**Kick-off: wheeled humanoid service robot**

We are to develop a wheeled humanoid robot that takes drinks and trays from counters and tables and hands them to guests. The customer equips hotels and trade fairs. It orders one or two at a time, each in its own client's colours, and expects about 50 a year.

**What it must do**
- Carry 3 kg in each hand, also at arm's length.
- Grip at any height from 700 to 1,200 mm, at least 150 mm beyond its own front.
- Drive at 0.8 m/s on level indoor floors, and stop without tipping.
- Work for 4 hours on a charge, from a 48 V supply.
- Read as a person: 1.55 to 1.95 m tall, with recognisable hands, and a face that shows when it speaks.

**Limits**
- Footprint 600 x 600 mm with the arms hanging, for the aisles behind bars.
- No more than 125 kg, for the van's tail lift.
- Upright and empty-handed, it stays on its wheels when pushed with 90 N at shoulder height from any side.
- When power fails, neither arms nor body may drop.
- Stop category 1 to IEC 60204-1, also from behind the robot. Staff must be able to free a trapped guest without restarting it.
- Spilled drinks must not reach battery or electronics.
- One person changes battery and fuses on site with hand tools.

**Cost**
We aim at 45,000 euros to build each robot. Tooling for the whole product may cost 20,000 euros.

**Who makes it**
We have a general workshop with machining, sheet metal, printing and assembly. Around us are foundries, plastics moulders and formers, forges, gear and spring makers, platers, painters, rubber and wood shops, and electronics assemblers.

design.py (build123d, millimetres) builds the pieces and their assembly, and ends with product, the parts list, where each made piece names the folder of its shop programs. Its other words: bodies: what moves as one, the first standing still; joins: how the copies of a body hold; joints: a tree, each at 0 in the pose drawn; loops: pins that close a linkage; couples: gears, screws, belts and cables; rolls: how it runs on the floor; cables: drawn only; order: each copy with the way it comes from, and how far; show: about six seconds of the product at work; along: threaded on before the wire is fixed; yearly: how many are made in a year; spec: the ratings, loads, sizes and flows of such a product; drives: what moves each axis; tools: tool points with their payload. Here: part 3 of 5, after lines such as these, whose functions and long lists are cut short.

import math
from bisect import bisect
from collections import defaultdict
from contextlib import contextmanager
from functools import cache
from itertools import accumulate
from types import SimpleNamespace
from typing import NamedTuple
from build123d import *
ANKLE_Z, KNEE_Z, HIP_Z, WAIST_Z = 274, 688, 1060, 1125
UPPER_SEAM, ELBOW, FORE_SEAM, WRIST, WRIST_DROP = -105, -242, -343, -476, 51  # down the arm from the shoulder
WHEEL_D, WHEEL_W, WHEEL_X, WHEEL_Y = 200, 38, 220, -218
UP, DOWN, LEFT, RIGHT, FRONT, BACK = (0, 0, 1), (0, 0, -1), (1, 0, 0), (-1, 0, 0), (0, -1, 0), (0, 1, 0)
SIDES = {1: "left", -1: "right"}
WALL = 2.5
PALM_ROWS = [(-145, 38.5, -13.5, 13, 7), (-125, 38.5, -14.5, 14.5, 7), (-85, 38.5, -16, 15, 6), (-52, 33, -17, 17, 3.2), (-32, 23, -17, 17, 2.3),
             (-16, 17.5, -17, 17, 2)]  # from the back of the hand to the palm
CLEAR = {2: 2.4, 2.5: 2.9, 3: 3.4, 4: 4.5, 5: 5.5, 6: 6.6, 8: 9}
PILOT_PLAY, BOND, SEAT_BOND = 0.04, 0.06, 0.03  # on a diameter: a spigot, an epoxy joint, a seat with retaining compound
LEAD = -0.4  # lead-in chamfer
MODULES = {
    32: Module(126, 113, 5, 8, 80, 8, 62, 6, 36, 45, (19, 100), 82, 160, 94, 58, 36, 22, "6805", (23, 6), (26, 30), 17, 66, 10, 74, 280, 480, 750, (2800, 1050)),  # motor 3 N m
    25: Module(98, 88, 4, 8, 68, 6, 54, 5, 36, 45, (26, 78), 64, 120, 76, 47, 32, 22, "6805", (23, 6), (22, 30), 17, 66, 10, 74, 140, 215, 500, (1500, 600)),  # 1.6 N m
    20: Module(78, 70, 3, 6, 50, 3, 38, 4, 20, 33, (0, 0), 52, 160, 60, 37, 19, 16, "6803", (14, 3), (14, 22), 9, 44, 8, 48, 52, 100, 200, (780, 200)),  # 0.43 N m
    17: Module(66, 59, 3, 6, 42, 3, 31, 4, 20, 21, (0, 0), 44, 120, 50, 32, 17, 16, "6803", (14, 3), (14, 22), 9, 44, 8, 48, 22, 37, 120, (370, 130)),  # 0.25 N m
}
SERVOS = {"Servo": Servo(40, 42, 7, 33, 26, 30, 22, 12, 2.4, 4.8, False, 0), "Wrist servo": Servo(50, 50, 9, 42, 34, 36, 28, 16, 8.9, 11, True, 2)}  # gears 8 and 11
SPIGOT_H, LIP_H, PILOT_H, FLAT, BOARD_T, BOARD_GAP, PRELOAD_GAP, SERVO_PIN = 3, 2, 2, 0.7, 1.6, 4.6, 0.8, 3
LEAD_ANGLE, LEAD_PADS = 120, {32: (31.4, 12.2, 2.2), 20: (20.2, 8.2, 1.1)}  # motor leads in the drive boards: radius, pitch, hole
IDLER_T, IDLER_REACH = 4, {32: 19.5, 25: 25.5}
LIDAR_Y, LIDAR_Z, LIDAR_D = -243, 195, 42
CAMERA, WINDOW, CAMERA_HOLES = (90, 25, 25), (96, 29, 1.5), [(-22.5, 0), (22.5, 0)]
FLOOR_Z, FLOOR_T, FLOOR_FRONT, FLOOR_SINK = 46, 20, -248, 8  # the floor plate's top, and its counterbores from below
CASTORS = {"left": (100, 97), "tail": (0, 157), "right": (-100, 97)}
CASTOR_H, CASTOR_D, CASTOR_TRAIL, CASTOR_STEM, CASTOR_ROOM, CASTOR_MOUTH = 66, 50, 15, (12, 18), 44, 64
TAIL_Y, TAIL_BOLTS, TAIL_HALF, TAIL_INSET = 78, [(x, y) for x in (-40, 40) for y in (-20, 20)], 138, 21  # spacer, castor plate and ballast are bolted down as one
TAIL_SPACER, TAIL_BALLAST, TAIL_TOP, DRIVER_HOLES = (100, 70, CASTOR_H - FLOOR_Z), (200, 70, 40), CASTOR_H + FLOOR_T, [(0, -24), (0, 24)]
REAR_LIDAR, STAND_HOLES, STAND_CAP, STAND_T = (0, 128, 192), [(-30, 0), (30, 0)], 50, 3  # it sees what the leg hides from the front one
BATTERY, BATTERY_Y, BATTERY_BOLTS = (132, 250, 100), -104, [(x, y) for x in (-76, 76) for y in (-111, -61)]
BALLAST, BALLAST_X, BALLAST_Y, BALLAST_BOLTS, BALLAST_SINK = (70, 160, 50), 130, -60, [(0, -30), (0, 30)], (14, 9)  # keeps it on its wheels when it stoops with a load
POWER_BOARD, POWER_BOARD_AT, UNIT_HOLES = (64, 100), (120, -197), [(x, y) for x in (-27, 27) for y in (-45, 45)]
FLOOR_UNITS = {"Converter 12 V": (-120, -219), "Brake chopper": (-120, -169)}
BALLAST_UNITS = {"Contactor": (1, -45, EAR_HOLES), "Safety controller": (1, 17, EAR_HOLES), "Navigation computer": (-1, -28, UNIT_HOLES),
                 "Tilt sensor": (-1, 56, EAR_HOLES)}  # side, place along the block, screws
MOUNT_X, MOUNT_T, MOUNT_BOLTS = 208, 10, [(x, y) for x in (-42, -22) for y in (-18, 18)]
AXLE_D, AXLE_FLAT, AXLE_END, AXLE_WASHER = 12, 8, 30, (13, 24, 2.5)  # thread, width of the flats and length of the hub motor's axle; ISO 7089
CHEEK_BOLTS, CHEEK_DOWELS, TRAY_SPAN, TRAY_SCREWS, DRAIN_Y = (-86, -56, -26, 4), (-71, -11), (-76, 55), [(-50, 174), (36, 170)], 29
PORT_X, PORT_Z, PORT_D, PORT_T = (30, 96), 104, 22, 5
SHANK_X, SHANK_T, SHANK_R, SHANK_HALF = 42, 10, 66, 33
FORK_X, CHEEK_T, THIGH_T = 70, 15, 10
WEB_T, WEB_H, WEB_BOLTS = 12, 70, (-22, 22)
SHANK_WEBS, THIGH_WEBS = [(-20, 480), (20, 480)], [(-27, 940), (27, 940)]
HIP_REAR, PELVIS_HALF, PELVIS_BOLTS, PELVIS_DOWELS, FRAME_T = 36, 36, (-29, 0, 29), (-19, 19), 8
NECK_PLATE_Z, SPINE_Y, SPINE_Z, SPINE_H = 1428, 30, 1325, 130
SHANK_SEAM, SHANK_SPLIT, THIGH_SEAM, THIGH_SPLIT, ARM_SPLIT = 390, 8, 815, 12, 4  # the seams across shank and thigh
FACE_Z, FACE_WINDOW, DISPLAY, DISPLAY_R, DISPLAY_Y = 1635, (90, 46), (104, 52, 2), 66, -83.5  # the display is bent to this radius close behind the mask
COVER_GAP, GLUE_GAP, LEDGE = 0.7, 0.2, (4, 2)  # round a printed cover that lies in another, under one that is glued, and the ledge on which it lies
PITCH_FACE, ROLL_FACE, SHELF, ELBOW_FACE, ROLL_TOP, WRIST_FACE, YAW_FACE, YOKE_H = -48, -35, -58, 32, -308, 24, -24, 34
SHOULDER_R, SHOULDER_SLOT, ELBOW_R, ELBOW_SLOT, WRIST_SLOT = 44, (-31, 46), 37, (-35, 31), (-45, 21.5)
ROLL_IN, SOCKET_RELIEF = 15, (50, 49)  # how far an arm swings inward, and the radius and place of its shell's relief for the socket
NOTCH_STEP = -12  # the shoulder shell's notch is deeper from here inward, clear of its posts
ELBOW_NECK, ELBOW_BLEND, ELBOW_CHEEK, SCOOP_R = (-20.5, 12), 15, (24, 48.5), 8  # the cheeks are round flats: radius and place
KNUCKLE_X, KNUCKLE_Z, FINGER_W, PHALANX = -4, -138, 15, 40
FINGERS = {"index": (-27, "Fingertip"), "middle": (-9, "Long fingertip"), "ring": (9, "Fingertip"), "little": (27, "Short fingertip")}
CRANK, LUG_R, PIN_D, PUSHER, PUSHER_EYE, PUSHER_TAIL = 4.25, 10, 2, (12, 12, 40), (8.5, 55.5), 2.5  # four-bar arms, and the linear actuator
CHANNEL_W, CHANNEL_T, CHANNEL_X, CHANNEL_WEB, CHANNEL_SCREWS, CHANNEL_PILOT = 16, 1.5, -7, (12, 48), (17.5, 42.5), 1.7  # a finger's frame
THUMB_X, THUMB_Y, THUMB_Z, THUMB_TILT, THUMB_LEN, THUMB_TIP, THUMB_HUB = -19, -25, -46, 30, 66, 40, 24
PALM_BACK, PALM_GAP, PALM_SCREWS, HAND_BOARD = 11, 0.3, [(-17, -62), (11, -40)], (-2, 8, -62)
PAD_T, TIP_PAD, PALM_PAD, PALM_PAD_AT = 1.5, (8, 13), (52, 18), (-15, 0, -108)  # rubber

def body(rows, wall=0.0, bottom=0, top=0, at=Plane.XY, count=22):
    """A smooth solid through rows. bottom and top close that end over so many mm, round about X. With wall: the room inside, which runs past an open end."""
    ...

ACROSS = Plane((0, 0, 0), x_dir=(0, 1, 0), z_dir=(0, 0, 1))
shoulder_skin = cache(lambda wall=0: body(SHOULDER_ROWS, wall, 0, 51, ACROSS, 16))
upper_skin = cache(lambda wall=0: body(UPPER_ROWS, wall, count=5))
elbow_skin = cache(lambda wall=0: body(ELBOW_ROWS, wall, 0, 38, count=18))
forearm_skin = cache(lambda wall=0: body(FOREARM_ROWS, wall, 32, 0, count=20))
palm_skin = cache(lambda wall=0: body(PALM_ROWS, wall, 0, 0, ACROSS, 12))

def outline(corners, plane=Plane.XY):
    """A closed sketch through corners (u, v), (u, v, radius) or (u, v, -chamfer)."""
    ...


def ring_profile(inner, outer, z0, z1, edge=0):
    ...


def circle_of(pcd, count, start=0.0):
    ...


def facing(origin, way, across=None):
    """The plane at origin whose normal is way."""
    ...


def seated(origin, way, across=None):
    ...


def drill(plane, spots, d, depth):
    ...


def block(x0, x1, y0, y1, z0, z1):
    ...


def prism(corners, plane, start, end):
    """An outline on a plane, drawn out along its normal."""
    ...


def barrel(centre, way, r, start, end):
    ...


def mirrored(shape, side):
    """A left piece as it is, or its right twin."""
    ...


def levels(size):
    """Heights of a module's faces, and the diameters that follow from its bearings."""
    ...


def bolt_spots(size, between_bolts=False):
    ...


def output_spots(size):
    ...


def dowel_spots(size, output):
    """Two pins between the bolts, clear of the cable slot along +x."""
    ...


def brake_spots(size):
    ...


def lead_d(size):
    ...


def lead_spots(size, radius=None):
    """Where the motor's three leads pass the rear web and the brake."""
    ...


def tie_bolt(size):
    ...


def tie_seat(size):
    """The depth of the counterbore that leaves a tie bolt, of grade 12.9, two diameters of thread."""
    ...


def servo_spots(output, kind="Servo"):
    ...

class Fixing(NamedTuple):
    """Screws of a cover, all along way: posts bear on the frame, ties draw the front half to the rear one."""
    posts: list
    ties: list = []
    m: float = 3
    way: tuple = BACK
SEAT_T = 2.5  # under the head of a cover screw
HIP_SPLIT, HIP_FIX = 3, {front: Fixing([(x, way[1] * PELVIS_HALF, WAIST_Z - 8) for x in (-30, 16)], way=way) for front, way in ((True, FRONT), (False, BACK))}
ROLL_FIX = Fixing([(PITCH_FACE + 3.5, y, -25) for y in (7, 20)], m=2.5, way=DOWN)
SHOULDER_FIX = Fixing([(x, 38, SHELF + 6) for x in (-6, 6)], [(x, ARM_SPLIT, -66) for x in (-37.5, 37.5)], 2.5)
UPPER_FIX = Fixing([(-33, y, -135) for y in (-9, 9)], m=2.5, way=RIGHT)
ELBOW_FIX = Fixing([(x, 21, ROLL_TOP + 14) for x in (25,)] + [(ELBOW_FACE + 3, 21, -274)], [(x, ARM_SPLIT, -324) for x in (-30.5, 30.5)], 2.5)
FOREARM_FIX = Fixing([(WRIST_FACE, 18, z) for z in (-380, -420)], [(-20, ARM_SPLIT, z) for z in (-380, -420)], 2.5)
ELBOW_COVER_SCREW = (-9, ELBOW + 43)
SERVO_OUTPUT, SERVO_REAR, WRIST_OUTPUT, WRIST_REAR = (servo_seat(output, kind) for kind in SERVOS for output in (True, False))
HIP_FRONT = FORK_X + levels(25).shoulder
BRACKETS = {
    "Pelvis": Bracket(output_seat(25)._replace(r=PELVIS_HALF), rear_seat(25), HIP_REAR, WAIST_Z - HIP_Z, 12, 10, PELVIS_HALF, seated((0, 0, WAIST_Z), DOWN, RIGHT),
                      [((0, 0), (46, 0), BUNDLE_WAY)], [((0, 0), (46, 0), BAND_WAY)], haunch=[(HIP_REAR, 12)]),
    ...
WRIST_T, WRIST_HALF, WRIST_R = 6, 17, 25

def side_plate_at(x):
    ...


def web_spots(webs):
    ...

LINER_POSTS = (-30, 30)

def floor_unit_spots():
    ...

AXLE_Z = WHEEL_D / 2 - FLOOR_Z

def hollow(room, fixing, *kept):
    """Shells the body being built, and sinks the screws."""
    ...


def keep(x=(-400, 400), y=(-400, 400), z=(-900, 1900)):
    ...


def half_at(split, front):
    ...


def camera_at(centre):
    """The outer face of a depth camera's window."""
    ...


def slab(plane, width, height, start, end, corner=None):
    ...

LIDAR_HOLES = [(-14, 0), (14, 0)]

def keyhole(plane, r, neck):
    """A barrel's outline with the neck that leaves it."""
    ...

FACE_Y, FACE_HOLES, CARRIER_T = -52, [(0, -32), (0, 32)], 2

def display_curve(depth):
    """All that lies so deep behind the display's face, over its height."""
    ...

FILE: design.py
def make_display_carrier():
    """A curved wall between two ribs, each with an ear for its screw."""
    face, deep, half = facing((0, FACE_Y, FACE_Z), FRONT), DISPLAY[2] + GLUE_GAP, DISPLAY[1] / 2
    with BuildPart() as part:
        add(display_curve(deep))
        keep(y=(-100, FACE_Y))
        add(display_curve(deep + CARRIER_T) & block(-70, 70, -100, 0, FACE_Z - half + CARRIER_T, FACE_Z + half - CARRIER_T), mode=Mode.SUBTRACT)
        add([slab(facing((0, FACE_Y, FACE_Z + z), FRONT), 12, 15, 0, CARRIER_T + 1, 2) for _, z in FACE_HOLES])
        drill(face.offset(CARRIER_T + 1), FACE_HOLES, CLEAR[2], CARRIER_T + 1)
        add(barrel(face.origin, FRONT, 8, 0, 40), mode=Mode.SUBTRACT)
    return part.part


@cache
def make_roll_cover(side):
    """The black barrel over the shoulder's roll module."""
    if side < 0:
        return mirrored(make_roll_cover(1), side)
    y0, y1, x = SHOULDER_SLOT[0] + 1, SHOULDER_SLOT[1] - 1, PITCH_FACE - 1.2
    neck = lambda half, end: [(0, -half), (0, half), (end, half), (end, -half)]
    with BuildPart() as room:
        extrude(keyhole(Plane.XZ.offset(-y0 - 2), SHOULDER_R - 2, neck(29, x - 1)), y0 - y1)
    with BuildPart() as part:
        extrude(keyhole(Plane.XZ.offset(-y0), SHOULDER_R, neck(31, x)), y0 - y1)
        hollow(room.part, ROLL_FIX)
        add(barrel((0, 0, 0), BACK, MODULES[20].d / 2 + 0.5, -50, 50), mode=Mode.SUBTRACT)
    return part.part


@cache
def shoulder_shell():
    y0, y1 = SHOULDER_SLOT
    notch = lambda z, r=11, grown=0, top=60: [(y0 - grown, z - grown, r + grown), (y1 + grown, z - grown, r + grown), (y1 + grown, top), (y0 - grown, top)]
    bevel = lambda x, *sizes: Solid.extrude(outline(notch(*sizes), Plane.YZ.offset(x)).face(), (20, 0, -20))
    with BuildPart() as part:
        add(shoulder_skin())
        hollow(shoulder_skin(WALL), SHOULDER_FIX, bevel(39, -34, 20, WALL, -12))
        add([prism(notch(-31, 9), Plane.YZ, NOTCH_STEP - 1, 60), prism(notch(-52), Plane.YZ, -60, NOTCH_STEP), bevel(36, -29, 20)], mode=Mode.SUBTRACT)
        add(Rot(0, -ROLL_IN, 0) * barrel((0, (y0 + y1) / 2, 0), RIGHT, *SOCKET_RELIEF, 70), mode=Mode.SUBTRACT)
    return part.part


def arm_half(shell, front, side):
    with BuildPart() as part:
        add(shell)
        keep(y=half_at(ARM_SPLIT, front))
        if side < 0:
            mirror(about=Plane.YZ, mode=Mode.REPLACE)
    return part.part


def make_shoulder_shell(front, side):
    return arm_half(shoulder_shell(), front, side)


def hem_at(y, gap=0):
    """The height of the upper arm's lower edge, which clears the folded forearm."""
    return ELBOW + 46 - y * math.tan(math.radians(30)) - gap


@cache
def make_upper_arm_shell(side):
    if side < 0:
        return mirrored(make_upper_arm_shell(1), side)
    bevel = lambda up: prism([(-22, -200), (-22, hem_at(-22, 0.5) + up), (-45, hem_at(-45) + 14 + up), (-45, -200)], Plane.YZ, -50, 50)
    with BuildPart() as part:
        add(upper_skin())
        hollow(upper_skin(WALL), UPPER_FIX, bevel(1.5 * WALL))
        add(bevel(0), mode=Mode.SUBTRACT)
        add([prism([(-45, hem_at(-45)), (45, hem_at(45)), (45, -260), (-45, -260)], Plane.YZ, -50, 50), barrel((0, 0, ELBOW), LEFT, ELBOW_R + 3, -50, 50)],
            mode=Mode.SUBTRACT)
    return part.part


def elbow_neck(inset, top):
    """The elbow cover from the side: its barrel flows into its neck."""
    front, rear = ELBOW_NECK[0] + inset, ELBOW_NECK[1] - inset
    with BuildSketch(Plane.YZ) as sketch:
        with Locations((0, ELBOW)):
            Circle(ELBOW_R - inset)
        Polygon((front, ELBOW), (rear, ELBOW), (rear, hem_at(rear) + top), (front, hem_at(front) + top), align=None)
        fillet(sketch.vertices().sort_by_distance((front, ELBOW + ELBOW_R - 6, 0))[0], ELBOW_BLEND + inset)
    return sketch.sketch


@cache
def make_elbow_cover(side):
    """The black barrel over the elbow's module, with a neck up to the upper arm's edge."""
    if side < 0:
        return mirrored(make_elbow_cover(1), side)
    x0, x1 = ELBOW_SLOT[0] + 1, ELBOW_SLOT[1] - 1
    axis, leg = (0, 0, ELBOW), (-BRACKETS["Elbow bracket"].haunch[0][0], *ELBOW_COVER_SCREW)
    with BuildPart() as part:
        extrude(elbow_neck(0, -0.6).moved(Pos(x0, 0, 0)), x1 - x0, dir=LEFT)
        fillet([e for e in part.faces().sort_by(Axis.X)[-1].edges() if e.center().Z < ELBOW + ELBOW_R + 10 and abs(e.center().Y + 4) > 8], 3.5)
        extrude(elbow_neck(2, 1).moved(Pos(x0, 0, 0)), x1 - 2 - x0, dir=LEFT, mode=Mode.SUBTRACT)
        add([barrel(axis, LEFT, MODULES[17].flange_d / 2 + 2, 0, 40), block(x0 - 1, leg[0] + 0.5, 0, 24, ELBOW, -150),
             block(x0 - 1, x0 + 3, -40, 0, ELBOW + 30, -150)], mode=Mode.SUBTRACT)
        add(barrel(leg, LEFT, 3.5, 0, x1 - 1 - leg[0]))
        add(barrel(leg, LEFT, 0.87, 0, 10), mode=Mode.SUBTRACT)
    return part.part


@cache
def elbow_shell():
    x0, x1 = ELBOW_SLOT
    r, face = ELBOW_CHEEK
    with BuildPart() as part:
        add([elbow_skin(), *(Solid.make_cone(r + 7, r, 7, facing((side * (face - 7), 0, ELBOW), (side, 0, 0))) for side in SIDES)])
        hollow(elbow_skin(WALL), ELBOW_FIX, scoop(WALL))
        add(prism([(x0, ELBOW - 24, 7), (x1, ELBOW - 24, 7), (x1, ELBOW + 50), (x0, ELBOW + 50)], Plane.XZ, -50, 50), mode=Mode.SUBTRACT)
        add([scoop(0), prism([(0, ELBOW), (0, ELBOW - 26), (-19, ELBOW - 37), (-45, ELBOW - 37), (-45, ELBOW)], Plane.YZ, x0, x1)], mode=Mode.SUBTRACT)
    return part.part

def scoop(grown):
    """The hollow below the forearm's notch, into which the upper arm folds."""
    x0, x1 = ELBOW_SLOT
    slope = [(-20 + grown, ELBOW - 34), (-28 + grown, ELBOW - 54 - grown / 2, 40), (-42 + grown, ELBOW - 76 - grown), (-60, ELBOW - 76 - grown), (-60, ELBOW - 34)]
    with BuildPart() as part:
        add(prism(slope, Plane.YZ, x0 - grown, x1 + grown))
        fillet([e for e in part.edges() if e.bounding_box().size.X < 1 < e.bounding_box().size.Z and e.center().Y > -50], SCOOP_R + grown)
    return part.part


def make_elbow_shell(front, side):
    return arm_half(elbow_shell(), front, side)


FOREARM_GROMMET = (6, -432)


@cache
def forearm_shell():
    x0, x1 = WRIST_SLOT
    with BuildPart() as part:
        add(forearm_skin())
        hollow(forearm_skin(WALL), FOREARM_FIX)
        add(prism([(x0, WRIST + 36), (x1, WRIST + 36, 4), (x1, WRIST - 50), (x0, WRIST - 50)], Plane.XZ, -50, 50), mode=Mode.SUBTRACT)
        drill(facing((FOREARM_GROMMET[0], 40, FOREARM_GROMMET[1]), BACK), [(0, 0)], 6, 15)
    return part.part


def make_forearm_shell(front, side):
    return arm_half(forearm_shell(), front, side)


def make_wrist_cap():
    """Covers the rear of the wrist's pitch module; the cable leaves by the notch at +x, which points to the hand."""
    with BuildPart() as part:
        revolve(outline([(0, 4.4), (WRIST_R - 3, 4.4), (WRIST_R - 3, 0), (WRIST_R + 1, 0), (WRIST_R + 1, 6, 2.5), (0, 6)], Plane.XZ), Axis.Z)
        drill(Plane.XY.offset(2.2), WRIST_REAR.spots, 6.4, 3)
        add(block(0, 30, -4, 4, 0, 4.4), mode=Mode.SUBTRACT)
    return part.part


def make_yoke_cap():
    r = WRIST_OUTPUT.r
    with BuildPart() as part:
        revolve(outline([(0, 0), (10, 0), (10, 2), (r - 1.8, 2), (r - 1.8, 0), (r, 0), (r, 3.5, 1.5), (8.5, 3.5), (6.5, 1.5), (0, 1.5)], Plane.XZ), Axis.Z)
    return part.part


# ---------------------------------------------------------------- Hand: a finger hangs down from its knuckle at the origin and curls toward -x
FORK_W, ROOT_W, ROD_GAP, LINK_T = 9.4, CHANNEL_W - 2 * CHANNEL_T - 0.5, 4.6, 1.5
PIN_RUN, PIN_HOLD, PIN_PRESS = PIN_D + 0.05, PIN_D - 0.03, PIN_D - 0.02  # reamed holes: where a pin turns, and where it is held in nylon and in metal
ANCHOR, TIP_PIN = (-CRANK, CRANK), (CRANK, CRANK)  # the link's pins, from the knuckle and from the middle joint
LUG = circle_of(2 * LUG_R, 1, 45)[0]  # the pin of the actuator's rod
LINK_LEN = math.dist(ANCHOR, (TIP_PIN[0], TIP_PIN[1] - PHALANX))
SIDE_VIEW = Plane.XZ


def finger_pins(spots, d):
    add([barrel((x, 0, z), BACK, d / 2, -50, 50) for x, z in spots], mode=Mode.SUBTRACT)


def finger_root(corners):
    """A phalanx from the side: its eye on the knuckle pin, and the lug to which the actuator's rod is pinned."""
    lug = lambda along, across, *r: ((along - across) / math.sqrt(2), (along + across) / math.sqrt(2), *r)
    with BuildSketch(SIDE_VIEW) as sketch:
        add(outline([(-2.6, 0), lug(0, 3.4), lug(LUG_R + 3.4, 3.4, 3), lug(LUG_R + 3.4, -3.4, 3), *corners, (-2.6, -7, 2)]))
        Circle(4.2)
    return sketch.sketch


def cut_root():
    """Narrows the phalanx being built to the width of its frame, and forks it for the rod."""
    add([block(-20, 20, -ROD_GAP / 2, ROD_GAP / 2, -3, 20), *(barrel((0, 0, 0), way, LUG_R + 4.5, ROOT_W / 2, 20) for way in (FRONT, BACK))], mode=Mode.SUBTRACT)
    finger_pins([(0, 0)], PIN_RUN)
    finger_pins([LUG], PIN_HOLD)


def pad_face(length):
    """Where the rubber pad lies on a tip of this length."""
    return Plane(Pos(-7, 0, 11 - length) * Rot(0, 7, 0) * seated((0, 0, 0), RIGHT))


def pad_seat(face, size):
    add(slab(face, *size, -2.5, 0, 3.5))
    add(slab(face, size[0] + 10, size[1] + 10, 0, 5, 1), mode=Mode.SUBTRACT)


def make_pad(size):
    with BuildPart() as part:
        add(slab(Plane.XY, *size, 0, PAD_T, 3.5))
    return part.part


def make_phalanx():
    half = FINGER_W / 2
    with BuildPart() as part:
        extrude(finger_root([(7, -13, 10), (6, -PHALANX), (-6, -PHALANX), (-7.5, -15, 10)]), half, both=True)
        add(barrel((0, 0, -PHALANX), BACK, 6, -half, half))
        add(body([(-PHALANX - 7, half - 0.3, -8, 8, 3.5), (-20, half - 0.05, -8, 7.5, 3.5), (-8, half + 1, -11, 11, 5), (12, half + 2, -16, 16, 6)], at=ACROSS,
                 count=7), mode=Mode.INTERSECT)
        add([block(-20, 20, -FORK_W / 2, FORK_W / 2, -60, 9.5 - PHALANX), block(-20, 5.2, -1.2, 1.2, -50, 0), block(-20, 20, -1.2, 1.2, -50, 17 - PHALANX)],
            mode=Mode.SUBTRACT)
        cut_root()
        finger_pins([(0, -PHALANX)], PIN_HOLD)
    return part.part


def make_thumb_tip():
    half = FINGER_W / 2
    with BuildPart() as part:
        extrude(finger_root([(8.5, -13, 10), (8.5, -THUMB_TIP - 1), (-8.5, -THUMB_TIP - 1), (-8.5, -15, 10)]), half, both=True)
        add(body([(-THUMB_TIP, 6.5, -4, 8, 2.3), (-THUMB_TIP + 9, 6.8, -5, 8, 2.4), (-20, half - 0.1, -7, 7.5, 3), (-8, half + 1, -11, 11, 5),
                  (12, half + 2, -16, 16, 6)], bottom=8, at=ACROSS, count=12), mode=Mode.INTERSECT)
        cut_root()
        pad_seat(pad_face(THUMB_TIP), TIP_PAD)
    return part.part


def make_fingertip(length):
    tongue = FORK_W / 2 - 0.25
    with BuildPart() as part:
        add(body([(-length, 6, -2, 9, 2.3), (-length + 8, 6, -3, 8.5, 2.3), (-length / 2, 6.8, -6, 6.8, 2.8), (-7, 7.2, -6.5, 5, 3.2)], bottom=7,
                 at=ACROSS, count=10))
        add(prism([(-9, -6), (-9, -15), (-1, -6)], SIDE_VIEW, -9, 9), mode=Mode.SUBTRACT)
        pad_seat(pad_face(length), TIP_PAD)
        with BuildSketch(SIDE_VIEW):
            Circle(4.6)
            Polygon((-2, 0), (-2, -10), (4.6, -10), (4.6, 0), align=None)
            with Locations(Location((CRANK / 2, CRANK / 2), 45)):
                SlotCenterToCenter(CRANK * math.sqrt(2), 5.2)
        extrude(amount=tongue, both=True)
        add(block(-10, 10, -1, 1, -6, 10), mode=Mode.SUBTRACT)
        finger_pins([(0, 0)], PIN_RUN)
        finger_pins([TIP_PIN], PIN_HOLD)
    return part.part


def channel_side():
    """One side of a finger's frame, from the end of its bend."""
    x, (z0, z1), (eye_x, eye_z) = CHANNEL_X + 2 * CHANNEL_T, CHANNEL_WEB, PUSHER_EYE
    return [(x, z0), (x + 1.5, z0), (x + 1.5, z0 - 2), (-7.4, 7, 2), (-7.4, 1.5, 2), (-2, -4, 3), (3, -4, 3), (eye_x + 3.5, 12, 8), (eye_x + 3.5, eye_z + 3.5, 3),
            (eye_x - 3.5, eye_z + 3.5, 3), (x + 1.5, z1), (x, z1)]


def make_finger_frame():
    """A bent channel that carries the three fixed pins of a finger, which is built on the bench and slides into the palm as one."""
    half, bend = CHANNEL_W / 2, 2 * CHANNEL_T
    web = lambda inset: [(CHANNEL_X + inset, inset - half, bend - inset), (10, inset - half), (10, half - inset), (CHANNEL_X + inset, half - inset, bend - inset)]
    with BuildPart() as part:
        add(prism(web(0), Plane.XY, *CHANNEL_WEB))
        add([prism(web(CHANNEL_T), Plane.XY, *CHANNEL_WEB), block(CHANNEL_X + bend, 20, -20, 20, 0, 60)], mode=Mode.SUBTRACT)
        add([prism(channel_side(), SIDE_VIEW, start, start + CHANNEL_T) for start in (-half, half - CHANNEL_T)])
        finger_pins([(0, 0), ANCHOR, PUSHER_EYE], PIN_PRESS)
        drill(Plane.YZ, [(0, z) for z in CHANNEL_SCREWS], CHANNEL_PILOT, 10)
    return part.part


def make_finger_link():
    with BuildPart() as part:
        with BuildSketch():
            with Locations((LINK_LEN / 2, 0)):
                Rectangle(LINK_LEN, 3)
            with Locations((0, 0), (LINK_LEN, 0)):
                Circle(2.5)
                Circle(PIN_RUN / 2, mode=Mode.SUBTRACT)
        extrude(amount=LINK_T / 2, both=True)
    return part.part


def make_pusher_case():
    """A linear actuator: coreless motor, planetary stage, lead screw and position sensor. It swings on the eye in its tail, at the origin, so its rod takes no side load."""
    with BuildPart() as part:
        with Locations((0, 0, -PUSHER_TAIL)):
            Box(*PUSHER, align=(Align.CENTER, Align.CENTER, Align.MAX))
        add(prism([(-2.5, -3), (2.5, -3), (2.5, 2.5, 2), (-2.5, 2.5, 2)], SIDE_VIEW, -PUSHER[1] / 2, PUSHER[1] / 2))
        finger_pins([(0, 0)], PIN_RUN)
        drill(facing((0, 0, -PUSHER_TAIL - PUSHER[2]), DOWN), [(0, 0)], 4.1, 30)
    return part.part


def make_pusher_rod():
    with BuildPart() as part:
        add([barrel((0, 0, 0), UP, 2, 0, 35), barrel((0, 0, 0), BACK, 2.4, -2.1, 2.1)])
        finger_pins([(0, 0)], PIN_RUN)
    return part.part


def make_thumb_carrier():
    """Swings about z, between the servo's shaft and a pin below; drawn where the thumb points toward +x."""
    bone, half = THUMB_BONE, ROOT_W / 2 + 0.3
    with BuildPart() as part:
        add(bone * body([(-5, 11, -8, 6, 4), (14, 11, -14, 7, 4), (45, 10.5, -15, 5, 4), (THUMB_LEN - 3, 10, -15, 4, 4)], at=ACROSS, count=7))
        add([barrel((0, 0, -9), UP, 7.5, 0, 8.5), barrel((0, 0, -THUMB_HUB), UP, 5, 0, 16)])
        add([block(-30, 30, -30, 30, -0.5, 30), block(-30, 5, -30, 30, -60, -THUMB_HUB), bone * block(-30, 30, -half, half, -30, 12),
             bone * block(0.8, 30, -half, half, 0, THUMB_WIRE + 2)], mode=Mode.SUBTRACT)
        add([bone * barrel((x, 0, z), BACK, PIN_HOLD / 2, -20, 20) for x, z in ((0, 0), PUSHER_EYE)], mode=Mode.SUBTRACT)
        add([bone * barrel((2, 0, THUMB_WIRE), RIGHT, 1.6, 0, 20), servo_shaft(BOND), barrel((0, 0, -THUMB_HUB), UP, THUMB_PIN / 2 + 0.1, 0, 6)], mode=Mode.SUBTRACT)
    return part.part


THUMB_BONE = Pos(-1, 0, -4) * Rot(0, -THUMB_TILT, 0) * Pos(0, 0, -THUMB_LEN)
THUMB_SERVO, THUMB_SCREWS, THUMB_PIN, THUMB_WIRE = (14, 20, 22), [(0, -3), (0, 5)], 3, 58  # the leads of the thumb's actuator pass so far from its knuckle
THUMB_PIN_HOLD = THUMB_PIN - 0.05  # reamed


def servo_shaft(play=0):
    return barrel((0, 0, 0), DOWN, 2.5 + play / 2, 0, 8 + 4 * play) - block(1.8 + play / 2, 5, -5, 5, -11, -0.4)


def make_thumb_servo():
    with BuildPart() as part:
        with Locations((0, 3, 0)):
            Box(*THUMB_SERVO, align=(Align.CENTER, Align.CENTER, Align.MIN))
        drill(facing((0, 0, 0), DOWN), [(0, 0)], 5.1, 8)
        drill(Plane.XY.offset(THUMB_SERVO[2]), THUMB_SCREWS, 2, 5)
    return part.part


def make_thumb_servo_shaft():
    with BuildPart() as part:
        add([servo_shaft(), barrel((0, 0, 0), UP, 2.5, 0, 7.9)])
    return part.part


CHANNEL_FLOOR, CHANNEL_SPOTS = KNUCKLE_X + CHANNEL_X, [(y, KNUCKLE_Z + z) for y, _ in FINGERS.values() for z in CHANNEL_SCREWS]
CAMERA_PAD = (17, -24)  # where the wrist camera's arm is screwed to the left palm


def palm_back(gap=0):
    return block(PALM_BACK, 30, -60, 60, -80 + gap, -35 - gap)


def channel_room(y):
    """The sleeve in which a finger's frame lies, with room for its actuator to swing."""
    half, top = CHANNEL_W / 2 + 0.2, KNUCKLE_Z + PUSHER_EYE[1] + 4
    return [prism([(CHANNEL_FLOOR, y - half, 2.5), (8.5, y - half), (8.5, y - 6.4), (12.2, y - 6.4), (12.2, y + 6.4), (8.5, y + 6.4), (8.5, y + half),
                   (CHANNEL_FLOOR, y + half, 2.5)], Plane.XY, KNUCKLE_Z, top), block(-30, 30, y - half, y + half + 2 * (y < 20), -160, KNUCKLE_Z + CHANNEL_WEB[0] + 1)]


@cache
def make_palm(side):
    if side < 0:
        return mirrored(make_palm(1), side)
    (w, d, h), top, ledge = THUMB_SERVO, PALM_ROWS[-1][0], THUMB_Z - THUMB_HUB - 0.4
    recess = [(THUMB_Y + 16, THUMB_Z), (THUMB_Y + 16, ledge), (THUMB_Y - 4.4, ledge), (THUMB_Y - 16, ledge - 22), (-60, ledge - 22), (-60, THUMB_Z)]
    with BuildPart() as part:
        add(palm_skin())
        add([slab(facing((THUMB_X + 5, THUMB_Y + 6, THUMB_Z), UP), w + 10, d + 12, 0, h + SEAT_T, 2), barrel((0, 0, top), UP, SERVO_OUTPUT.bore / 2 - 0.2, -1, 1.5),
             slab(facing((0, 0, CAMERA_PAD[1]), LEFT), 22, 12, 0, CAMERA_PAD[0] + 2, 3), slab(facing((THUMB_X + 4, THUMB_Y + 3, ledge), UP), 16.6, 14.6, -7, 0, 4.3)])
        pad_seat(facing(PALM_PAD_AT, RIGHT), PALM_PAD)
        add([palm_back(), prism(recess, Plane.YZ, -40, -7.5), block(-40, THUMB_X + w / 2 + 0.1, THUMB_Y + 2.8 - d / 2, THUMB_Y + 3.2 + d / 2, THUMB_Z - 1, THUMB_Z + h)],
            mode=Mode.SUBTRACT)
        add([room for y, _ in FINGERS.values() for room in channel_room(y)], mode=Mode.SUBTRACT)
        add([block(HAND_BOARD[0], 20, -30, 30, -79, -70), block(HAND_BOARD[0], 20, -7, 24, -72, -44), barrel((3, 6, -47), (0, 0.6, 0.8), 3, 0, 40),
             barrel((3, 0, -46), UP, 3.5, 0, 7), block(-13, 6, -15, 3, -42, -38), block(-9, 5, -15, -6, -64.5, -59.5)], mode=Mode.SUBTRACT)  # controller and cable ways
        for size, start in ((CLEAR[2], 0), (4.8, 1.5)):
            drill(Plane.YZ.offset(CHANNEL_FLOOR - start), CHANNEL_SPOTS, size, 10)
        drill(Plane.XY.offset(top), servo_spots(True), 2.3, 10)
        drill(Plane.YZ.offset(PALM_BACK), PALM_SCREWS, 1.75, 7)
        drill(Plane.YZ.offset(HAND_BOARD[0]), [(HAND_BOARD[1], HAND_BOARD[2] + dz) for dz in (-11, 11)], 1.75, 6)
        drill(Plane.YZ.offset(CAMERA_PAD[0] + 2), [(y, CAMERA_PAD[1]) for y in (-7, 7)], 1.75, 8)
        drill(facing((THUMB_X, THUMB_Y, THUMB_Z + h + SEAT_T), UP), THUMB_SCREWS, CLEAR[2], 3)
        drill(Plane.XY.offset(ledge), [(THUMB_X, THUMB_Y)], THUMB_PIN_HOLD, 7)
    return part.part


@cache
def make_palm_cover(side):
    if side < 0:
        return mirrored(make_palm_cover(1), side)
    with BuildPart() as part:
        add(palm_skin())
        add(palm_back(PALM_GAP), mode=Mode.INTERSECT)
        drill(Plane.YZ.offset(30), PALM_SCREWS, CLEAR[2], 30)
        drill(Plane.YZ.offset(30), PALM_SCREWS, 4.8, 28 - PALM_BACK)
    return part.part


WRIST_CAMERA = Pos(47, 0, -46) * Rot(0, 15, 0)  # its rear face, in the left hand; it looks toward the fingertips
COUPLER = seated((CAMERA_PAD[0] + 5, 0, CAMERA_PAD[1] + 13), LEFT)
COUPLER_SIZE, CAMERA_BOOT = (24, 12, 9), (17, 8, 10)
# The leads of wrist camera and microphones are made up on the bench, with plugs that pass every bore on their way: 6 mm in the arm, 7 mm in the neck
CAMERA_PLUG, MICROPHONE_PLUG, MICROPHONES, PLUG_GRIP = (3.7, 12), (5, 2.8, 6), (26, 26, 10), 4  # MMCX, and JST SH with four poles
COUPLER_SOCKET = seated((COUPLER_SIZE[0] / 2, 0, COUPLER_SIZE[2] / 2), LEFT)


def make_camera_arm():
    x, z = CAMERA_PAD[0] + 2, CAMERA_PAD[1]
    with BuildPart() as part:
        add(WRIST_CAMERA * block(-27, 14, -15, 15, 0, 3))
        add(block(x, x + 3, -15, 15, z - 16, z + 19))
        add([prism([(x + 1, z + 5), (x + 1, z - 14), (x + 24, z - 19)], Plane.XZ, y, y + 2) for y in (-15, 13)])
        drill(Plane(WRIST_CAMERA).offset(3), [(4, -10), (4, 10)], CLEAR[3], 3)
        add([barrel((x, y, z), LEFT, r, start, 20) for y in (-7, 7) for r, start in ((CLEAR[2] / 2, 0), (2.4, 3))], mode=Mode.SUBTRACT)
    return part.part


# ---------------------------------------------------------------- Bought units, by their outsides
def make_unit(size, holes=(), m=3, corner=4, fins=0):
    """A boxed unit that stands on z = 0, with threads in its underside."""
    with BuildPart() as part:
        add(slab(Plane.XY, size[0], size[1], 0, size[2], corner))
        if fins:
            add([block(x - 1.5, x + 1.5, -200, 200, size[2] - 6, size[2]) for x in (size[0] * (k + 1) / (fins + 1) - size[0] / 2 for k in range(fins))],
                mode=Mode.SUBTRACT)
        if holes:
            drill(facing((0, 0, 0), DOWN), [(x, -y) for x, y in holes], m, 8)
    return part.part


def make_flanged_unit(size, holes, m, foot=3):
    """A boxed unit whose foot is screwed down from above."""
    reach = [2 * max(abs(h[k]) for h in holes) + 2.6 * m for k in (0, 1)]
    with BuildPart() as part:
        add([slab(Plane.XY, max(reach[0], size[0]), max(reach[1], size[1]), 0, foot, 2), slab(Plane.XY, *size[:2], 0, size[2], 2)])
        drill(Plane.XY.offset(foot), holes, CLEAR[m], foot)
    return part.part


def make_battery():
    """A closed pack, with two lugs at its front end."""
    (x, y0), (_, y1) = BATTERY_BOLTS[2:]
    with BuildPart() as part:
        add([slab(Plane.XY, *BATTERY[:2], 0, BATTERY[2], 6), slab(facing((0, (y0 + y1) / 2, 0), UP), 2 * x + 14, y1 - y0 + 14, 0, 4, 5)])
        drill(Plane.XY.offset(4), BATTERY_BOLTS, CLEAR[5], 4)
    return part.part


def make_depth_camera():
    with BuildPart() as part:
        add(slab(Plane.XY, *CAMERA[:2], 0, CAMERA[2]))
        for d, spots in ((9, [(-25, 0), (25, 0)]), (12, [(0, 0)]), (6, [(36, 0)])):
            drill(Plane.XY.offset(CAMERA[2]), spots, d, 1.5)
        drill(facing((0, 0, 0), DOWN), CAMERA_HOLES, 3, 6)
    return part.part


def make_wrist_camera():
    with BuildPart() as part:
        add(slab(Plane.XY, 42, 42, -25, 0, 9))
        fillet(part.faces().sort_by(Axis.Z)[0].edges(), 3)
        drill(facing((0, 0, -25), DOWN), [(0, -9), (0, 9)], 8, 1)
        drill(Plane.XY, [(4, -10), (4, 10)], 3, 6)
        add(Solid.make_cone(2.8, 2, CAMERA_BOOT[2], facing((*CAMERA_BOOT[:2], 0), UP)))
    return part.part


def make_camera_coupler():
    with BuildPart() as part:
        add(make_unit(COUPLER_SIZE, corner=2))
        drill(Plane(COUPLER_SOCKET), [(0, 0)], CAMERA_PLUG[0] - 0.02, PLUG_GRIP)
    return part.part


def make_microphone_array():
    with BuildPart() as part:
        add(make_unit(MICROPHONES, servo_spots(True)))
        add(slab(Plane.XY.offset(MICROPHONES[2]), MICROPHONE_PLUG[0] - 0.02, MICROPHONE_PLUG[1] - 0.02, -PLUG_GRIP, 0, 0.3), mode=Mode.SUBTRACT)
    return part.part


def make_lidar():
    with BuildPart() as part:
        r = LIDAR_D / 2
        revolve(outline([(0, 0), (r, 0), (r, 8), (r - 3, 9), (r - 3, 21, 3), (0, 21)], Plane.XZ), Axis.Z)
        drill(facing((0, 0, 0), DOWN), LIDAR_HOLES, 3, 6)
    return part.part


def make_panel_unit(head_d, head_h, guarded=False):
    """A button or socket for a 22 mm hole (IEC 60947-5-1); guarded: the button lies sunk in a ring."""
    r = PORT_D / 2
    with BuildPart() as part:
        revolve(outline([(0, -30), (r - 1, -30), (r - 1, -14), (r, -14), (r, 0), (14.5, 0), (14.5, 3), (r - 1, 3), (r - 1, head_h - 6), (head_d / 2, head_h - 6),
                         (head_d / 2, head_h, 3), (0, head_h)], Plane.XZ), Axis.Z)
        add(block(0, r + 1.6, -1.5, 1.5, -2, 0))
        if guarded:
            drill(Plane.XY.offset(head_h), [(0, 0)], head_d - 8, 5)
    return part.part


def make_nut(d, across, high):
    with BuildPart() as part:
        with BuildSketch():
            RegularPolygon(across / 2, 6, major_radius=False)
            Circle(d / 2, mode=Mode.SUBTRACT)
        extrude(amount=high)
    return part.part


def make_lock_nut():
    """ISO 7040, with its nylon collar."""
    with BuildPart() as part:
        add(make_nut(AXLE_D, 18, 10.8))
        revolve(ring_profile(AXLE_D, 16.9, 10.8, 14.4), Axis.Z)
    return part.part


def make_washer(bore, outside, thickness):
    with BuildPart() as part:
        revolve(ring_profile(bore, outside, 0, thickness), Axis.Z)
    return part.part


def make_cable_bush(name):
    """Lines the hole in a bracket's foot, down to the module's pilot; its flange stands on z = 0."""
    b = BRACKETS[name]
    r, seat, end = b.foot.bore / 2, (b.foot.bore - BOND) / 2, PILOT_H + 0.5 - b.foot_t
    with BuildPart() as part:
        revolve(outline([(r - 1.5, end), (seat, end, LEAD), (seat, 0), (r + 1.5, 0), (r + 1.5, 1.2), (r - 1.5, 1.2, 1)], Plane.XZ), Axis.Z)
    return part.part


def make_spacer():
    with BuildPart() as part:
        revolve(ring_profile(3.2, 6, 0, 6), Axis.Z)
    return part.part


def make_power_board(size, holes):
    with BuildPart() as part:
        with BuildSketch():
            RectangleRounded(*size, 3)
            with Locations(*holes):
                Circle(1.6, mode=Mode.SUBTRACT)
        extrude(amount=BOARD_T)
    return part.part


HUB_START = WHEEL_X - MOUNT_X


def make_hub_axle():
    """The hub motor's stator on its axle; z = 0 bears on the wheel mount."""
    with BuildPart() as part:
        revolve(outline([(0, -AXLE_END), (AXLE_D / 2, -AXLE_END), (AXLE_D / 2, 0), (13, 0), (13, HUB_START + 6), (66, HUB_START + 6), (66, HUB_START + 26),
                         (0, HUB_START + 26)], Plane.XZ), Axis.Z)
        with BuildSketch():
            SlotCenterToCenter(AXLE_FLAT, AXLE_D)
        extrude(amount=0.5 - MOUNT_T)
    return part.part


def make_hub():
    z = HUB_START
    with BuildPart() as part:
        revolve(outline([(13.05, z + 1), (78, z + 1), (78, z + 33), (0, z + 33), (0, z + 26.2), (66.5, z + 26.2), (66.5, z + 5.8), (13.05, z + 5.8)],
                        Plane.XZ), Axis.Z)
        drill(Plane.XY.offset(z + 33), [(0, 0)], 4, 6)
    return part.part


def make_tyre():
    z, r = HUB_START, WHEEL_D / 2
    with BuildPart() as part:
        revolve(outline([(78, z), (r, z, 6), (r, z + WHEEL_W, 6), (78, z + WHEEL_W)], Plane.XZ), Axis.Z)
    return part.part


def make_castor_stem():
    r, length = CASTOR_STEM[0] / 2, CASTOR_STEM[1]
    with BuildPart() as part:
        revolve(outline([(0, length), (r, length), (r, 0), (20, 0), (20, -4), (7, -4), (7, -11.2), (10, -11.2), (10, -13.5), (0, -13.5)], Plane.XZ), Axis.Z)
    return part.part


CASTOR_AXLE = (0, CASTOR_TRAIL, CASTOR_D / 2 - CASTOR_H)


def make_castor_fork():
    _, y, z = CASTOR_AXLE
    with BuildPart() as part:
        revolve(ring_profile(14.1, 46, -11.1, -4.1), Axis.Z)
        add([prism([(-14, -10), (y - 8, z - 8, 5), (y + 9, z - 8, 5), (14, -10)], Plane.YZ, x, x + 3) for x in (-17, 14)])
        add(barrel(CASTOR_AXLE, LEFT, 4, -16, 16))
    return part.part


def make_castor_wheel():
    with BuildPart() as part:
        revolve(outline([(4.05, -13.8), (8, -13.8), (8, -12), (CASTOR_D / 2, -12, 5), (CASTOR_D / 2, 12, 5), (8, 12), (8, 13.8), (4.05, 13.8)], Plane.XZ), Axis.Z)
    return part.part


# ---------------------------------------------------------------- Where each copy sits, what it moves with, and when it goes in
PLACES, BODIES, FASTENERS = defaultdict(list), defaultdict(list, base=[]), set()
JOINS, JOINTS, DRIVES, COUPLES, LOOPS, CABLES, BENCH = [], [], [], [], [], [], [[]]


def point(place, *at):
    return [round(v, 10) for v in (place * Pos(*at)).position]


def heading(place, *way):
    return [round(v, 12) for v in (place * Pos(*way)).position - place.position]


def one(piece, place, link):
    """Names a new copy of a piece on a link."""
    PLACES[piece].append(place)
    BODIES[link].append(name := f"{piece}-{len(PLACES[piece])}")
    return name


def step(names, way=None, travel=60):
    """way: the side that they come from, or a list of moves from their place outward."""
    BENCH[-1].append({"put": list(names), **({} if not way else {"path": way} if isinstance(way[0], list) else {"from": list(way), "travel": travel})})
    return names


def put(piece, place, link, way=None, travel=60):
    return step([one(piece, place, link)], way, travel)[0]


@contextmanager
def aside(name, way, travel=80):
    """What is put within is built on the bench first, and goes in as one."""
    BENCH.append([])
    yield
    steps = BENCH.pop()
    BENCH[-1].append({"group": name, "steps": steps})
    step(["@" + name], way, travel)


def screws(name, face, spots, link, depth=0):
    """Screws whose heads bear on the XY plane of face, so deep in a recess; those in metal go in with thread locker."""
    FASTENERS.add(name)
    length = float(name.split("x")[1])
    return step([one(name, face * Pos(*spot), link) for spot in spots], heading(face, *UP), length + depth + 2)


def dowels(d, length, face, spots, depth, link, *holders):
    """Pins that are pressed so deep into the XY plane of face."""
    FASTENERS.add(name := f"ISO2338 {d}x{length}")
    pins = step([one(name, face * Pos(*spot, -depth), link) for spot in spots], heading(face, *UP), depth + 2)
    JOINS.extend([pin, holder, "press"] for pin in pins for holder in holders)
    return pins


def hinge(name, on, moves, place, limits=None):
    JOINTS.append({"name": name, "type": "hinge", "on": on, "moves": moves, "at": point(place, 0, 0, 0), "axis": heading(place, *UP),
                   **({"range": list(limits)} if limits else {})})


def only_after(name, other, value):
    """A joint that has room for its whole range once another has moved."""
    next(joint for joint in JOINTS if joint["name"] == name)["after"] = {other: value}


def cable(d, *runs, finish="black rubber"):
    """runs: (link, place, corners in that place). The cable goes straight from corner to corner, and round each at three diameters' radius or more."""
    # A harness is drawn as round bundles of thin-walled wires, without its plugs, branch crimps and ties
    links, corners = zip(*((link, Vector(point(place, *corner))) for link, place, points in runs for corner in points))
    legs = [b - a for a, b in zip(corners, corners[1:])]
    turns = [0, *(math.radians(a.get_angle(b)) / 2 for a, b in zip(legs, legs[1:])), 0]
    room = [0.99 * leg.length / (math.tan(a) + math.tan(b) + 1e-6) for leg, a, b in zip(legs, turns, turns[1:])]
    through = [(links[0], corners[0])]
    for k, (link, corner, turn) in enumerate(zip(links[1:], corners[1:], turns[1:])):
        arc = [corner]
        if turn > 0.03:
            reach = math.tan(turn) * min(3.1 * d * max(1, 0.5 / turn), *room[k:k + 2])
            bend = Edge.make_tangent_arc(corner - legs[k].normalized() * reach, legs[k], corner + legs[k + 1].normalized() * reach)
            arc = [bend @ (i / math.ceil(4 * turn)) for i in range(math.ceil(4 * turn) + 1)]
        start, straight = through[-1][1], arc[0] - through[-1][1]
        if straight.length > 7 * d:
            through += [(links[k], start + straight.normalized() * 2 * d), (link, arc[0] - straight.normalized() * 2 * d)]
        through += [(link, at) for at in arc[straight.length < 0.3 * d and len(arc) > 1:]]
    CABLES.append({"d": d, "finish": finish, "through": [[link, [round(v, 2) for v in at]] for link, at in through]})


def ball_bearing(number, place, inner_link, outer_link, way, travel=40):
    return step([one(f"Bearing {number} inner ring", place, inner_link), one(f"Bearing {number} outer ring", place, outer_link)], way, travel)


def joint_module(name, size, place, case, output, way, travel=80, turn=0):
    """Builds a module on the bench and puts it in, its output turned by turn; returns what drives and gears its joint."""
    m, z = MODULES[size], levels(size)
    rotor_link, front, rear = name + " rotor", heading(place, *UP), heading(place, *DOWN)
    kind, back, flange = "leg" if size > 20 else "arm", place * Rot(180, 0, 0), place * Rot(0, 0, turn)
    with aside(name + " module", way, travel):
        housing = put(f"Motor housing {size}", place, case)
        first = ball_bearing(m.bearing, place * Pos(0, 0, z.front_seat - z.width), rotor_link, case, rear)
        stator = put(f"Stator {size}", place, case, rear, 30)
        with aside(name + " rotor", rear, 50):
            shaft = put(f"Rotor shaft {size}", place, rotor_link)
            rotor = put(f"Rotor {size}", place, rotor_link, front, 40)
        with aside(name + " rear housing", rear, 30):
            shield = put(f"Rear housing {size}", place, case)
            put(f"Wave spring {kind}", place * Pos(0, 0, z.rear_seat), case, front, 12)
            second = ball_bearing(m.bearing, place * Pos(0, 0, z.rear_seat), rotor_link, case, front, 12)
        wave = put(f"Wave generator {size}", place, rotor_link, front, 20)
        # The dowels are pressed in over a ring anvil in the reducer's empty cup, so that its crossed rollers take none of the force
        with aside(name + " reducer", front, 110):
            _, flexspline = step([one(f"Reducer ring {size}", place, case), one(f"Reducer output {size}", flange, output)])
            seal = put(f"Shaft seal {kind}", place * Pos(0, 0, z.wave + z.width + 2), output, front, 40)
            tube = put(f"Output shaft {size}", flange, output, front, 110)
            tight, _ = dowels(m.out_bolt, m.dowels[0], flange, dowel_spots(size, True), (m.dowels[0] + m.flange_h) / 2, output, flexspline)
            JOINS.append([tight, tube, "press"])
        screws(f"ISO4762 M{m.bolt}x{tie_bolt(size)}", place * Pos(0, 0, z.shoulder - tie_seat(size)), bolt_spots(size), case)
        *_, hub = step([one(f"{piece} {kind}", place * Pos(0, 0, z.web), link) for piece, link in (("Brake", case), ("Brake disc", rotor_link), ("Brake hub", rotor_link))],
                       rear, 30)
        motor_ring = put(f"Motor encoder {kind}", place * Pos(0, 0, z.brake), rotor_link, rear, 20)
        dowels(m.bolt, m.dowels[1], behind(place, -z.rear), dowel_spots(size, False), m.rear_len, case, shield)
        output_ring = put(f"Output encoder {kind}", place * Pos(0, 0, z.brake), output, rear, 20)
        glue(*(put(f"{piece} {kind}", back * Pos(0, 0, -z.board), case, rear, 20) for piece in ("Drive board", "Board bush")))
        screws("ISO4762 M2.5x20" if size > 20 else "ISO4762 M2.5x18", back * Pos(0, 0, BOARD_T - z.board), brake_spots(size), case)
    # The flats carry the torque of wave generator and brake hub; they and the front bearing's outer ring are fixed with retaining compound, not with glue
    JOINS.extend([[stator, housing, "glue"], [rotor, shaft, "glue"], [wave, shaft, "glue"], [hub, shaft, "glue"], [motor_ring, shaft, "glue"],
                  [output_ring, tube, "glue"], [first[0], shaft, "press"], [second[0], shaft, "press"], [first[1], housing, "glue"], [seal, flexspline, "press"]])
    for way_down, pad, colour in zip(lead_spots(size), lead_spots(size, m.brake_d / 2), ("red", "yellow", "blue")):
        cable(lead_d(size), (case, place, [(*way_down, z.split + 2), (*way_down, z.brake), (*pad, z.board)]), finish=f"{colour} plastic")
    for turned in (-4, 4):
        cable(1, (case, place, [(*circle_of(m.brake_d - 2, 1, turned - LEAD_ANGLE)[0], height) for height in (z.brake, z.board)]), finish="white plastic")
    return SimpleNamespace(name=name, size=size, place=place, flange=flange, case=case, output=output, stator=stator, rotor=rotor, wave=wave, flexspline=flexspline)


def drive_joint(unit, on, moves, axis, limits, speed):
    """The hinge that a module drives, and its rotor, which turns ratio times as fast the other way."""
    m = MODULES[unit.size]
    hinge(unit.name, on, moves, axis, limits)
    hinge(unit.name + " rotor", unit.case, unit.name + " rotor", axis)
    COUPLES.append({"follows": unit.name + " rotor", "drive": unit.name, "ratio": -m.ratio if unit.case == on else m.ratio,
                    "between": [unit.wave, unit.flexspline], "unit": True})
    DRIVES.append({"joint": unit.name, "by": [unit.stator, unit.rotor], "rated": m.rated, "peak": m.peak, "speed": speed, "brake": True})


def servo(kind, name, place, case, output, way, travel=50, turn=0):
    return name, step([one(f"{kind} case", place, case), one(f"{kind} output", place * Rot(0, 0, turn), output)], way, travel), SERVOS[kind]


def drive_servo(unit, on, moves, axis, limits, speed):
    hinge(unit[0], on, moves, axis, limits)
    DRIVES.append({"joint": unit[0], "by": unit[1], "rated": unit[2].rated, "peak": unit[2].peak, "speed": speed, "brake": unit[2].brake})


def behind(place, depth):
    """The face so far behind a place, looking the other way."""
    return place * Pos(0, 0, -depth) * Rot(180, 0, 0)


def side_face(side, x):
    """A face so far to one side, seen from outside."""
    return seated((side * x, 0, 0), (side, 0, 0), (0, side, 0))


def bolt_rear(unit, name, thickness):
    screws(name, behind(unit.place, thickness - levels(unit.size).rear), bolt_spots(unit.size), unit.case)


def bolt_output(unit, name, thickness, depth=0):
    screws(name, unit.flange * Pos(0, 0, thickness), output_spots(unit.size), unit.output, depth)


def twin(place, side):
    """The place of the same piece on the other side, for pieces that are alike about their own XZ plane."""
    plane = Plane(place)
    origin, across, way = ((side * v.X, v.Y, v.Z) for v in (plane.origin, plane.x_dir, plane.z_dir))
    return seated(origin, way, across)


def fasten(fixing, link, frame=Location(), side=1):
    names = ("ISO4762 M3x8", "TAPPING 2.9x13") if fixing.m == 3 else ("ISO4762 M2.5x8", "TAPPING 2.2x9.5")
    for name, spots in zip(names, (fixing.posts, fixing.ties)):
        FASTENERS.update([name] * bool(spots))
        faces = [frame * twin(seated(spot, fixing.way), side) * Pos(0, 0, SEAT_T) for spot in spots]
        if faces:
            step([one(name, face, link) for face in faces], heading(faces[0], *UP), 60)


def glue(*names):
    JOINS.extend([names[0], other, "glue"] for other in names[1:])


def depth_camera(centre, cover, link):
    floor = camera_at(centre).location * Pos(0, 0, -WINDOW[2] - 1 - CAMERA[2])
    put("Depth camera", floor, link, FRONT, 35)
    screws("ISO7380 M3x6", behind(floor, SEAT_T), CAMERA_HOLES, link)
    glue(put("Sensor window", camera_at(centre).location * Pos(0, 0, -WINDOW[2]), link, FRONT, 10), cover)


def lidar(place):
    put("Lidar", place, "base", UP, 20)
    screws("ISO7380 M3x8", behind(place, STAND_T), LIDAR_HOLES, "base")


def bushed(joint, place, link, *coming):
    """A bracket, and the bush in its foot."""
    plate = put(f"{joint} bracket", place, link, *coming)
    glue(put(f"{joint} cable bush", place * Pos(0, 0, BRACKETS[f"{joint} bracket"].foot_t), link, heading(place, *UP), 12), plate)


def power_board(piece, place, holes, link):
    step([one("Spacer", place * Pos(*spot), link) for spot in holes], heading(place, *UP), 15)
    put(piece, place * Pos(0, 0, 6), link, heading(place, *UP), 15)
    screws("ISO7380 M3x12", place * Pos(0, 0, 6 + BOARD_T), holes, link)


HERE, FLOOR = Location(), Pos(0, 0, FLOOR_Z)
SPINE = seated((0, SPINE_Y, SPINE_Z), BACK, RIGHT)

BASE_BOARD, CHEST_BOARD, PLUG_RISE = Pos(*POWER_BOARD_AT, FLOOR_Z), SPINE * Pos(0, 0, FRAME_T), 13
WHEELS, TOOLS = [], []
CONVERTERS = {1: "Converter 12 V", -1: "Converter 24 V"}


def from_below(name, spots):
    screws(name, behind(FLOOR, FLOOR_T - FLOOR_SINK), [(x, -y) for x, y in spots], "base", FLOOR_SINK)


def fit_wheels():
    for side, word in SIDES.items():
        mount, wheel = twin(Pos(MOUNT_X, WHEEL_Y, FLOOR_Z), side), f"{word} wheel"
        axle = mount * seated((0, 0, AXLE_Z), LEFT, UP)
        put("Wheel mount", mount, "base", UP)
        screws("ISO4762 M6x20", mount * Pos(0, 0, MOUNT_T), MOUNT_BOLTS, "base")
        stator, hub, tyre = step([one("Hub motor axle", axle, "base"), one("Hub motor wheel", axle, wheel), one("Tyre", axle, wheel)], (side, 0, 0), 40)
        for piece, depth in (("Axle washer", MOUNT_T), ("Axle nut", MOUNT_T + AXLE_WASHER[2])):
            put(piece, behind(axle, depth), "base", (-side, 0, 0), AXLE_END - depth + 2)
        put("Wheel cap", axle * Pos(0, 0, HUB_START + 33), wheel, (side, 0, 0), 15)
        screws("ISO7380 M4x8", axle * Pos(0, 0, HUB_START + 36), [(0, 0)], wheel)
        hinge(wheel, "base", wheel, seated(axle.position, LEFT))
        DRIVES.append({"joint": wheel, "by": [stator, hub], "rated": 8, "peak": 20, "speed": 570, "brake": True})
        WHEELS.append([wheel, tyre])


def build_chassis():
    put("Floor plate", FLOOR, "base")
    for side in SIDES:
        put("Ballast block", place := Pos(side * BALLAST_X, BALLAST_Y, FLOOR_Z), "base", UP)
        screws("ISO4762 M8x50", place * Pos(0, 0, BALLAST[2] - BALLAST_SINK[1]), BALLAST_BOLTS, "base")
    for piece, spot in FLOOR_UNITS.items():
        put(piece, FLOOR * Location(spot, 90), "base", UP)
    from_below("ISO4762 M3x16", floor_unit_spots())
    for piece, (side, along, holes) in BALLAST_UNITS.items():
        put(piece, place := Pos(side * BALLAST_X, BALLAST_Y + along, FLOOR_Z + BALLAST[2]), "base", UP)
        screws("ISO4762 M3x8", place * Pos(0, 0, 3), holes, "base")
    power_board("Base power board", BASE_BOARD, UNIT_HOLES, "base")
    put("Tail spacer", Pos(0, TAIL_Y, FLOOR_Z), "base", UP)
    put("Castor plate", Pos(0, 0, CASTOR_H), "base", UP)
    put("Tail ballast", Pos(0, TAIL_Y, TAIL_TOP), "base", UP)
    place = Pos(0, TAIL_Y, TAIL_TOP + TAIL_BALLAST[2])
    screws("ISO4762 M8x80", place * Pos(0, 0, -BALLAST_SINK[1]), TAIL_BOLTS, "base")
    for word, spot in CASTORS.items():
        stem, swivel, wheel = Pos(*spot, CASTOR_H), f"{word} castor", f"{word} castor wheel"
        *_, roller = step([one("Castor stem", stem, "base"), one("Castor fork", stem, swivel), one("Castor wheel", stem * seated(CASTOR_AXLE, LEFT), wheel)], DOWN, 70)
        hinge(swivel, "base", swivel, stem * Pos(0, 0, -8))
        hinge(wheel, swivel, wheel, stem * seated(CASTOR_AXLE, LEFT))
        WHEELS.append([wheel, roller])
    put("Wheel driver", place, "base", UP)
    screws("ISO4762 M4x8", place * Pos(0, 0, 3), DRIVER_HOLES, "base")


def idler(unit, name, thickness):
    """Closes a leg module's rear; returns the stub and the place of its bearing."""
    face = behind(unit.place, thickness - levels(unit.size).rear)
    stub = put(f"Idler {unit.size}", face, unit.case, RIGHT, 20)
    bolt_rear(unit, name, thickness + IDLER_T)
    return stub, face * Pos(0, 0, IDLER_REACH[unit.size])


def far_bearing(plate, plate_link, stub, place, stub_link):
    """Goes in against the stub's shoulder while its plate is still loose, and so lines the plate up with the reducer's own bearing."""
    inner, outer = ball_bearing("6805", place, stub_link, plate_link, RIGHT, 20)
    JOINS.extend([[inner, stub, "glue"], [outer, plate, "glue"]])


def build_leg():
    cheek_spots = [(FORK_X + CHEEK_T / 2, y) for y in CHEEK_BOLTS]
    with aside("ankle drive cheek", UP, 40):
        dowels(6, 24, behind(FLOOR, 0), [(FORK_X + CHEEK_T / 2, -y) for y in CHEEK_DOWELS], 12, "base", put("Ankle drive cheek", side_plate_at(FORK_X), "base"))
    from_below("ISO4762 M8x30", cheek_spots)
    put("Ankle tray", HERE, "base", RIGHT, 20)
    screws("TAPPING 2.9x22", side_face(1, FORK_X + CHEEK_T), TRAY_SCREWS, "base")
    with aside("shank", [[-11, 0, 0], [0, 0, 200]]):
        put("Shank rear plate", side_plate_at(-SHANK_X - SHANK_T), "shank")
        ankle = joint_module("ankle", 32, seated((FORK_X, 0, ANKLE_Z), LEFT, UP), "shank", "base", LEFT, 40)
        knee = joint_module("knee", 32, seated((FORK_X, 0, KNEE_Z), LEFT, DOWN), "shank", "thigh", LEFT, 40)
        ankle_stub, knee_stub = (idler(unit, "ISO7380 M5x25", SHANK_T) for unit in (ankle, knee))
        step([one("Shank web", seated((0, y, z), FRONT), "shank") for y, z in SHANK_WEBS], LEFT, 60)
        put("Shank drive plate", side_plate_at(SHANK_X), "shank", LEFT, 40)
        for unit in (ankle, knee):
            screws("ISO7380 M5x20", unit.place * Pos(0, 0, levels(32).shoulder + SHANK_T), bolt_spots(32, True), "shank")
        for side in SIDES:
            screws("ISO7380 M6x20", side_face(side, SHANK_X + SHANK_T), web_spots(SHANK_WEBS), "shank")
    bolt_output(ankle, "ISO4762 M6x35", CHEEK_T)
    cheek = put("Ankle idler cheek", side_plate_at(-FORK_X - CHEEK_T), "base", [[-9.6, 0, 0], [0, 0, 120], [-60, 0, 0]])
    far_bearing(cheek, "base", *ankle_stub, "shank")
    from_below("ISO4762 M8x30", [(-x, y) for x, y in cheek_spots])
    screws("TAPPING 2.9x22", side_face(-1, FORK_X + CHEEK_T), [(-y, z) for y, z in TRAY_SCREWS], "base")
    with aside("thigh", LEFT, 160):
        put("Thigh drive plate", side_plate_at(FORK_X), "thigh")
        step([one("Thigh web", seated((0, y, z), FRONT), "thigh") for y, z in THIGH_WEBS], RIGHT, 30)
        screws("ISO7380 M6x20", side_face(1, FORK_X + THIGH_T), web_spots(THIGH_WEBS), "thigh")
        put("Knee liner", HERE, "thigh", DOWN, 60)
        fasten(Fixing([(x, THIGH_WEBS[0][0], THIGH_WEBS[0][1] - WEB_H / 2) for x in LINER_POSTS], way=DOWN), "thigh")
    bolt_output(knee, "ISO4762 M6x30", THIGH_T)
    pelvis = BRACKETS["Pelvis"]
    with aside("pelvis", RIGHT, 160):
        fork = put("Pelvis", pelvis.place, "pelvis")
        dowels(5, 16, side_face(1, HIP_FRONT), [(y, WAIST_Z - pelvis.foot_t / 2) for y in PELVIS_DOWELS], 8, "pelvis", fork)
        waist = joint_module("waist", 25, pelvis.place * Rot(0, 0, 90), "torso", "pelvis", UP, 30, -90)
        bolt_output(waist, "ISO7380 M5x25", pelvis.foot_t)
        hip = joint_module("hip", 25, seated((FORK_X, 0, HIP_Z), LEFT, UP), "pelvis", "thigh", LEFT, 110)
        hip_stub = idler(hip, "ISO7380 M4x20", pelvis.t)
        put("Pelvis cheek", Pos(0, 0, HIP_Z) * side_plate_at(HIP_FRONT), "pelvis", LEFT, 45)
        screws("ISO7380 M4x20", hip.place * Pos(0, 0, levels(25).shoulder + pelvis.t), bolt_spots(25, True), "pelvis")
        screws("ISO4762 M5x16", side_face(1, HIP_FRONT + pelvis.t - 5), [(y, WAIST_Z - pelvis.foot_t / 2) for y in PELVIS_BOLTS], "pelvis", 5)
    bolt_output(hip, "ISO4762 M5x25", THIGH_T)
    plate = put("Thigh idler plate", side_plate_at(-FORK_X - THIGH_T), "thigh", RIGHT, 30)
    far_bearing(plate, "thigh", *knee_stub, "shank")
    far_bearing(plate, "thigh", *hip_stub, "pelvis")
    screws("ISO7380 M6x20", side_face(-1, FORK_X + THIGH_T), web_spots(THIGH_WEBS), "thigh")
    # These three have their whole ranges only together: the safety controller stops them, and waist and arms too, before the centre of mass
    # comes within 40 mm of the axle, or within 60 mm of the footprint's sides and tail with the castors trailing inward
    drive_joint(ankle, "base", "shank", seated((0, 0, ANKLE_Z), LEFT), (0, 75), 45)
    drive_joint(knee, "shank", "thigh", seated((0, 0, KNEE_Z), RIGHT), (0, 140), 60)
    drive_joint(hip, "thigh", "pelvis", seated((0, 0, HIP_Z), LEFT), (-15, 90), 60)
    drive_joint(waist, "pelvis", "torso", seated((0, 0, WAIST_Z + 10), UP), (-90, 90), 90)
    for front, word in ((True, "front"), (False, "rear")):
        put(f"Hip {word} cover", HERE, "pelvis", FRONT if front else BACK, 80)
        fasten(HIP_FIX[front], "pelvis")
    return ankle, knee, hip, waist
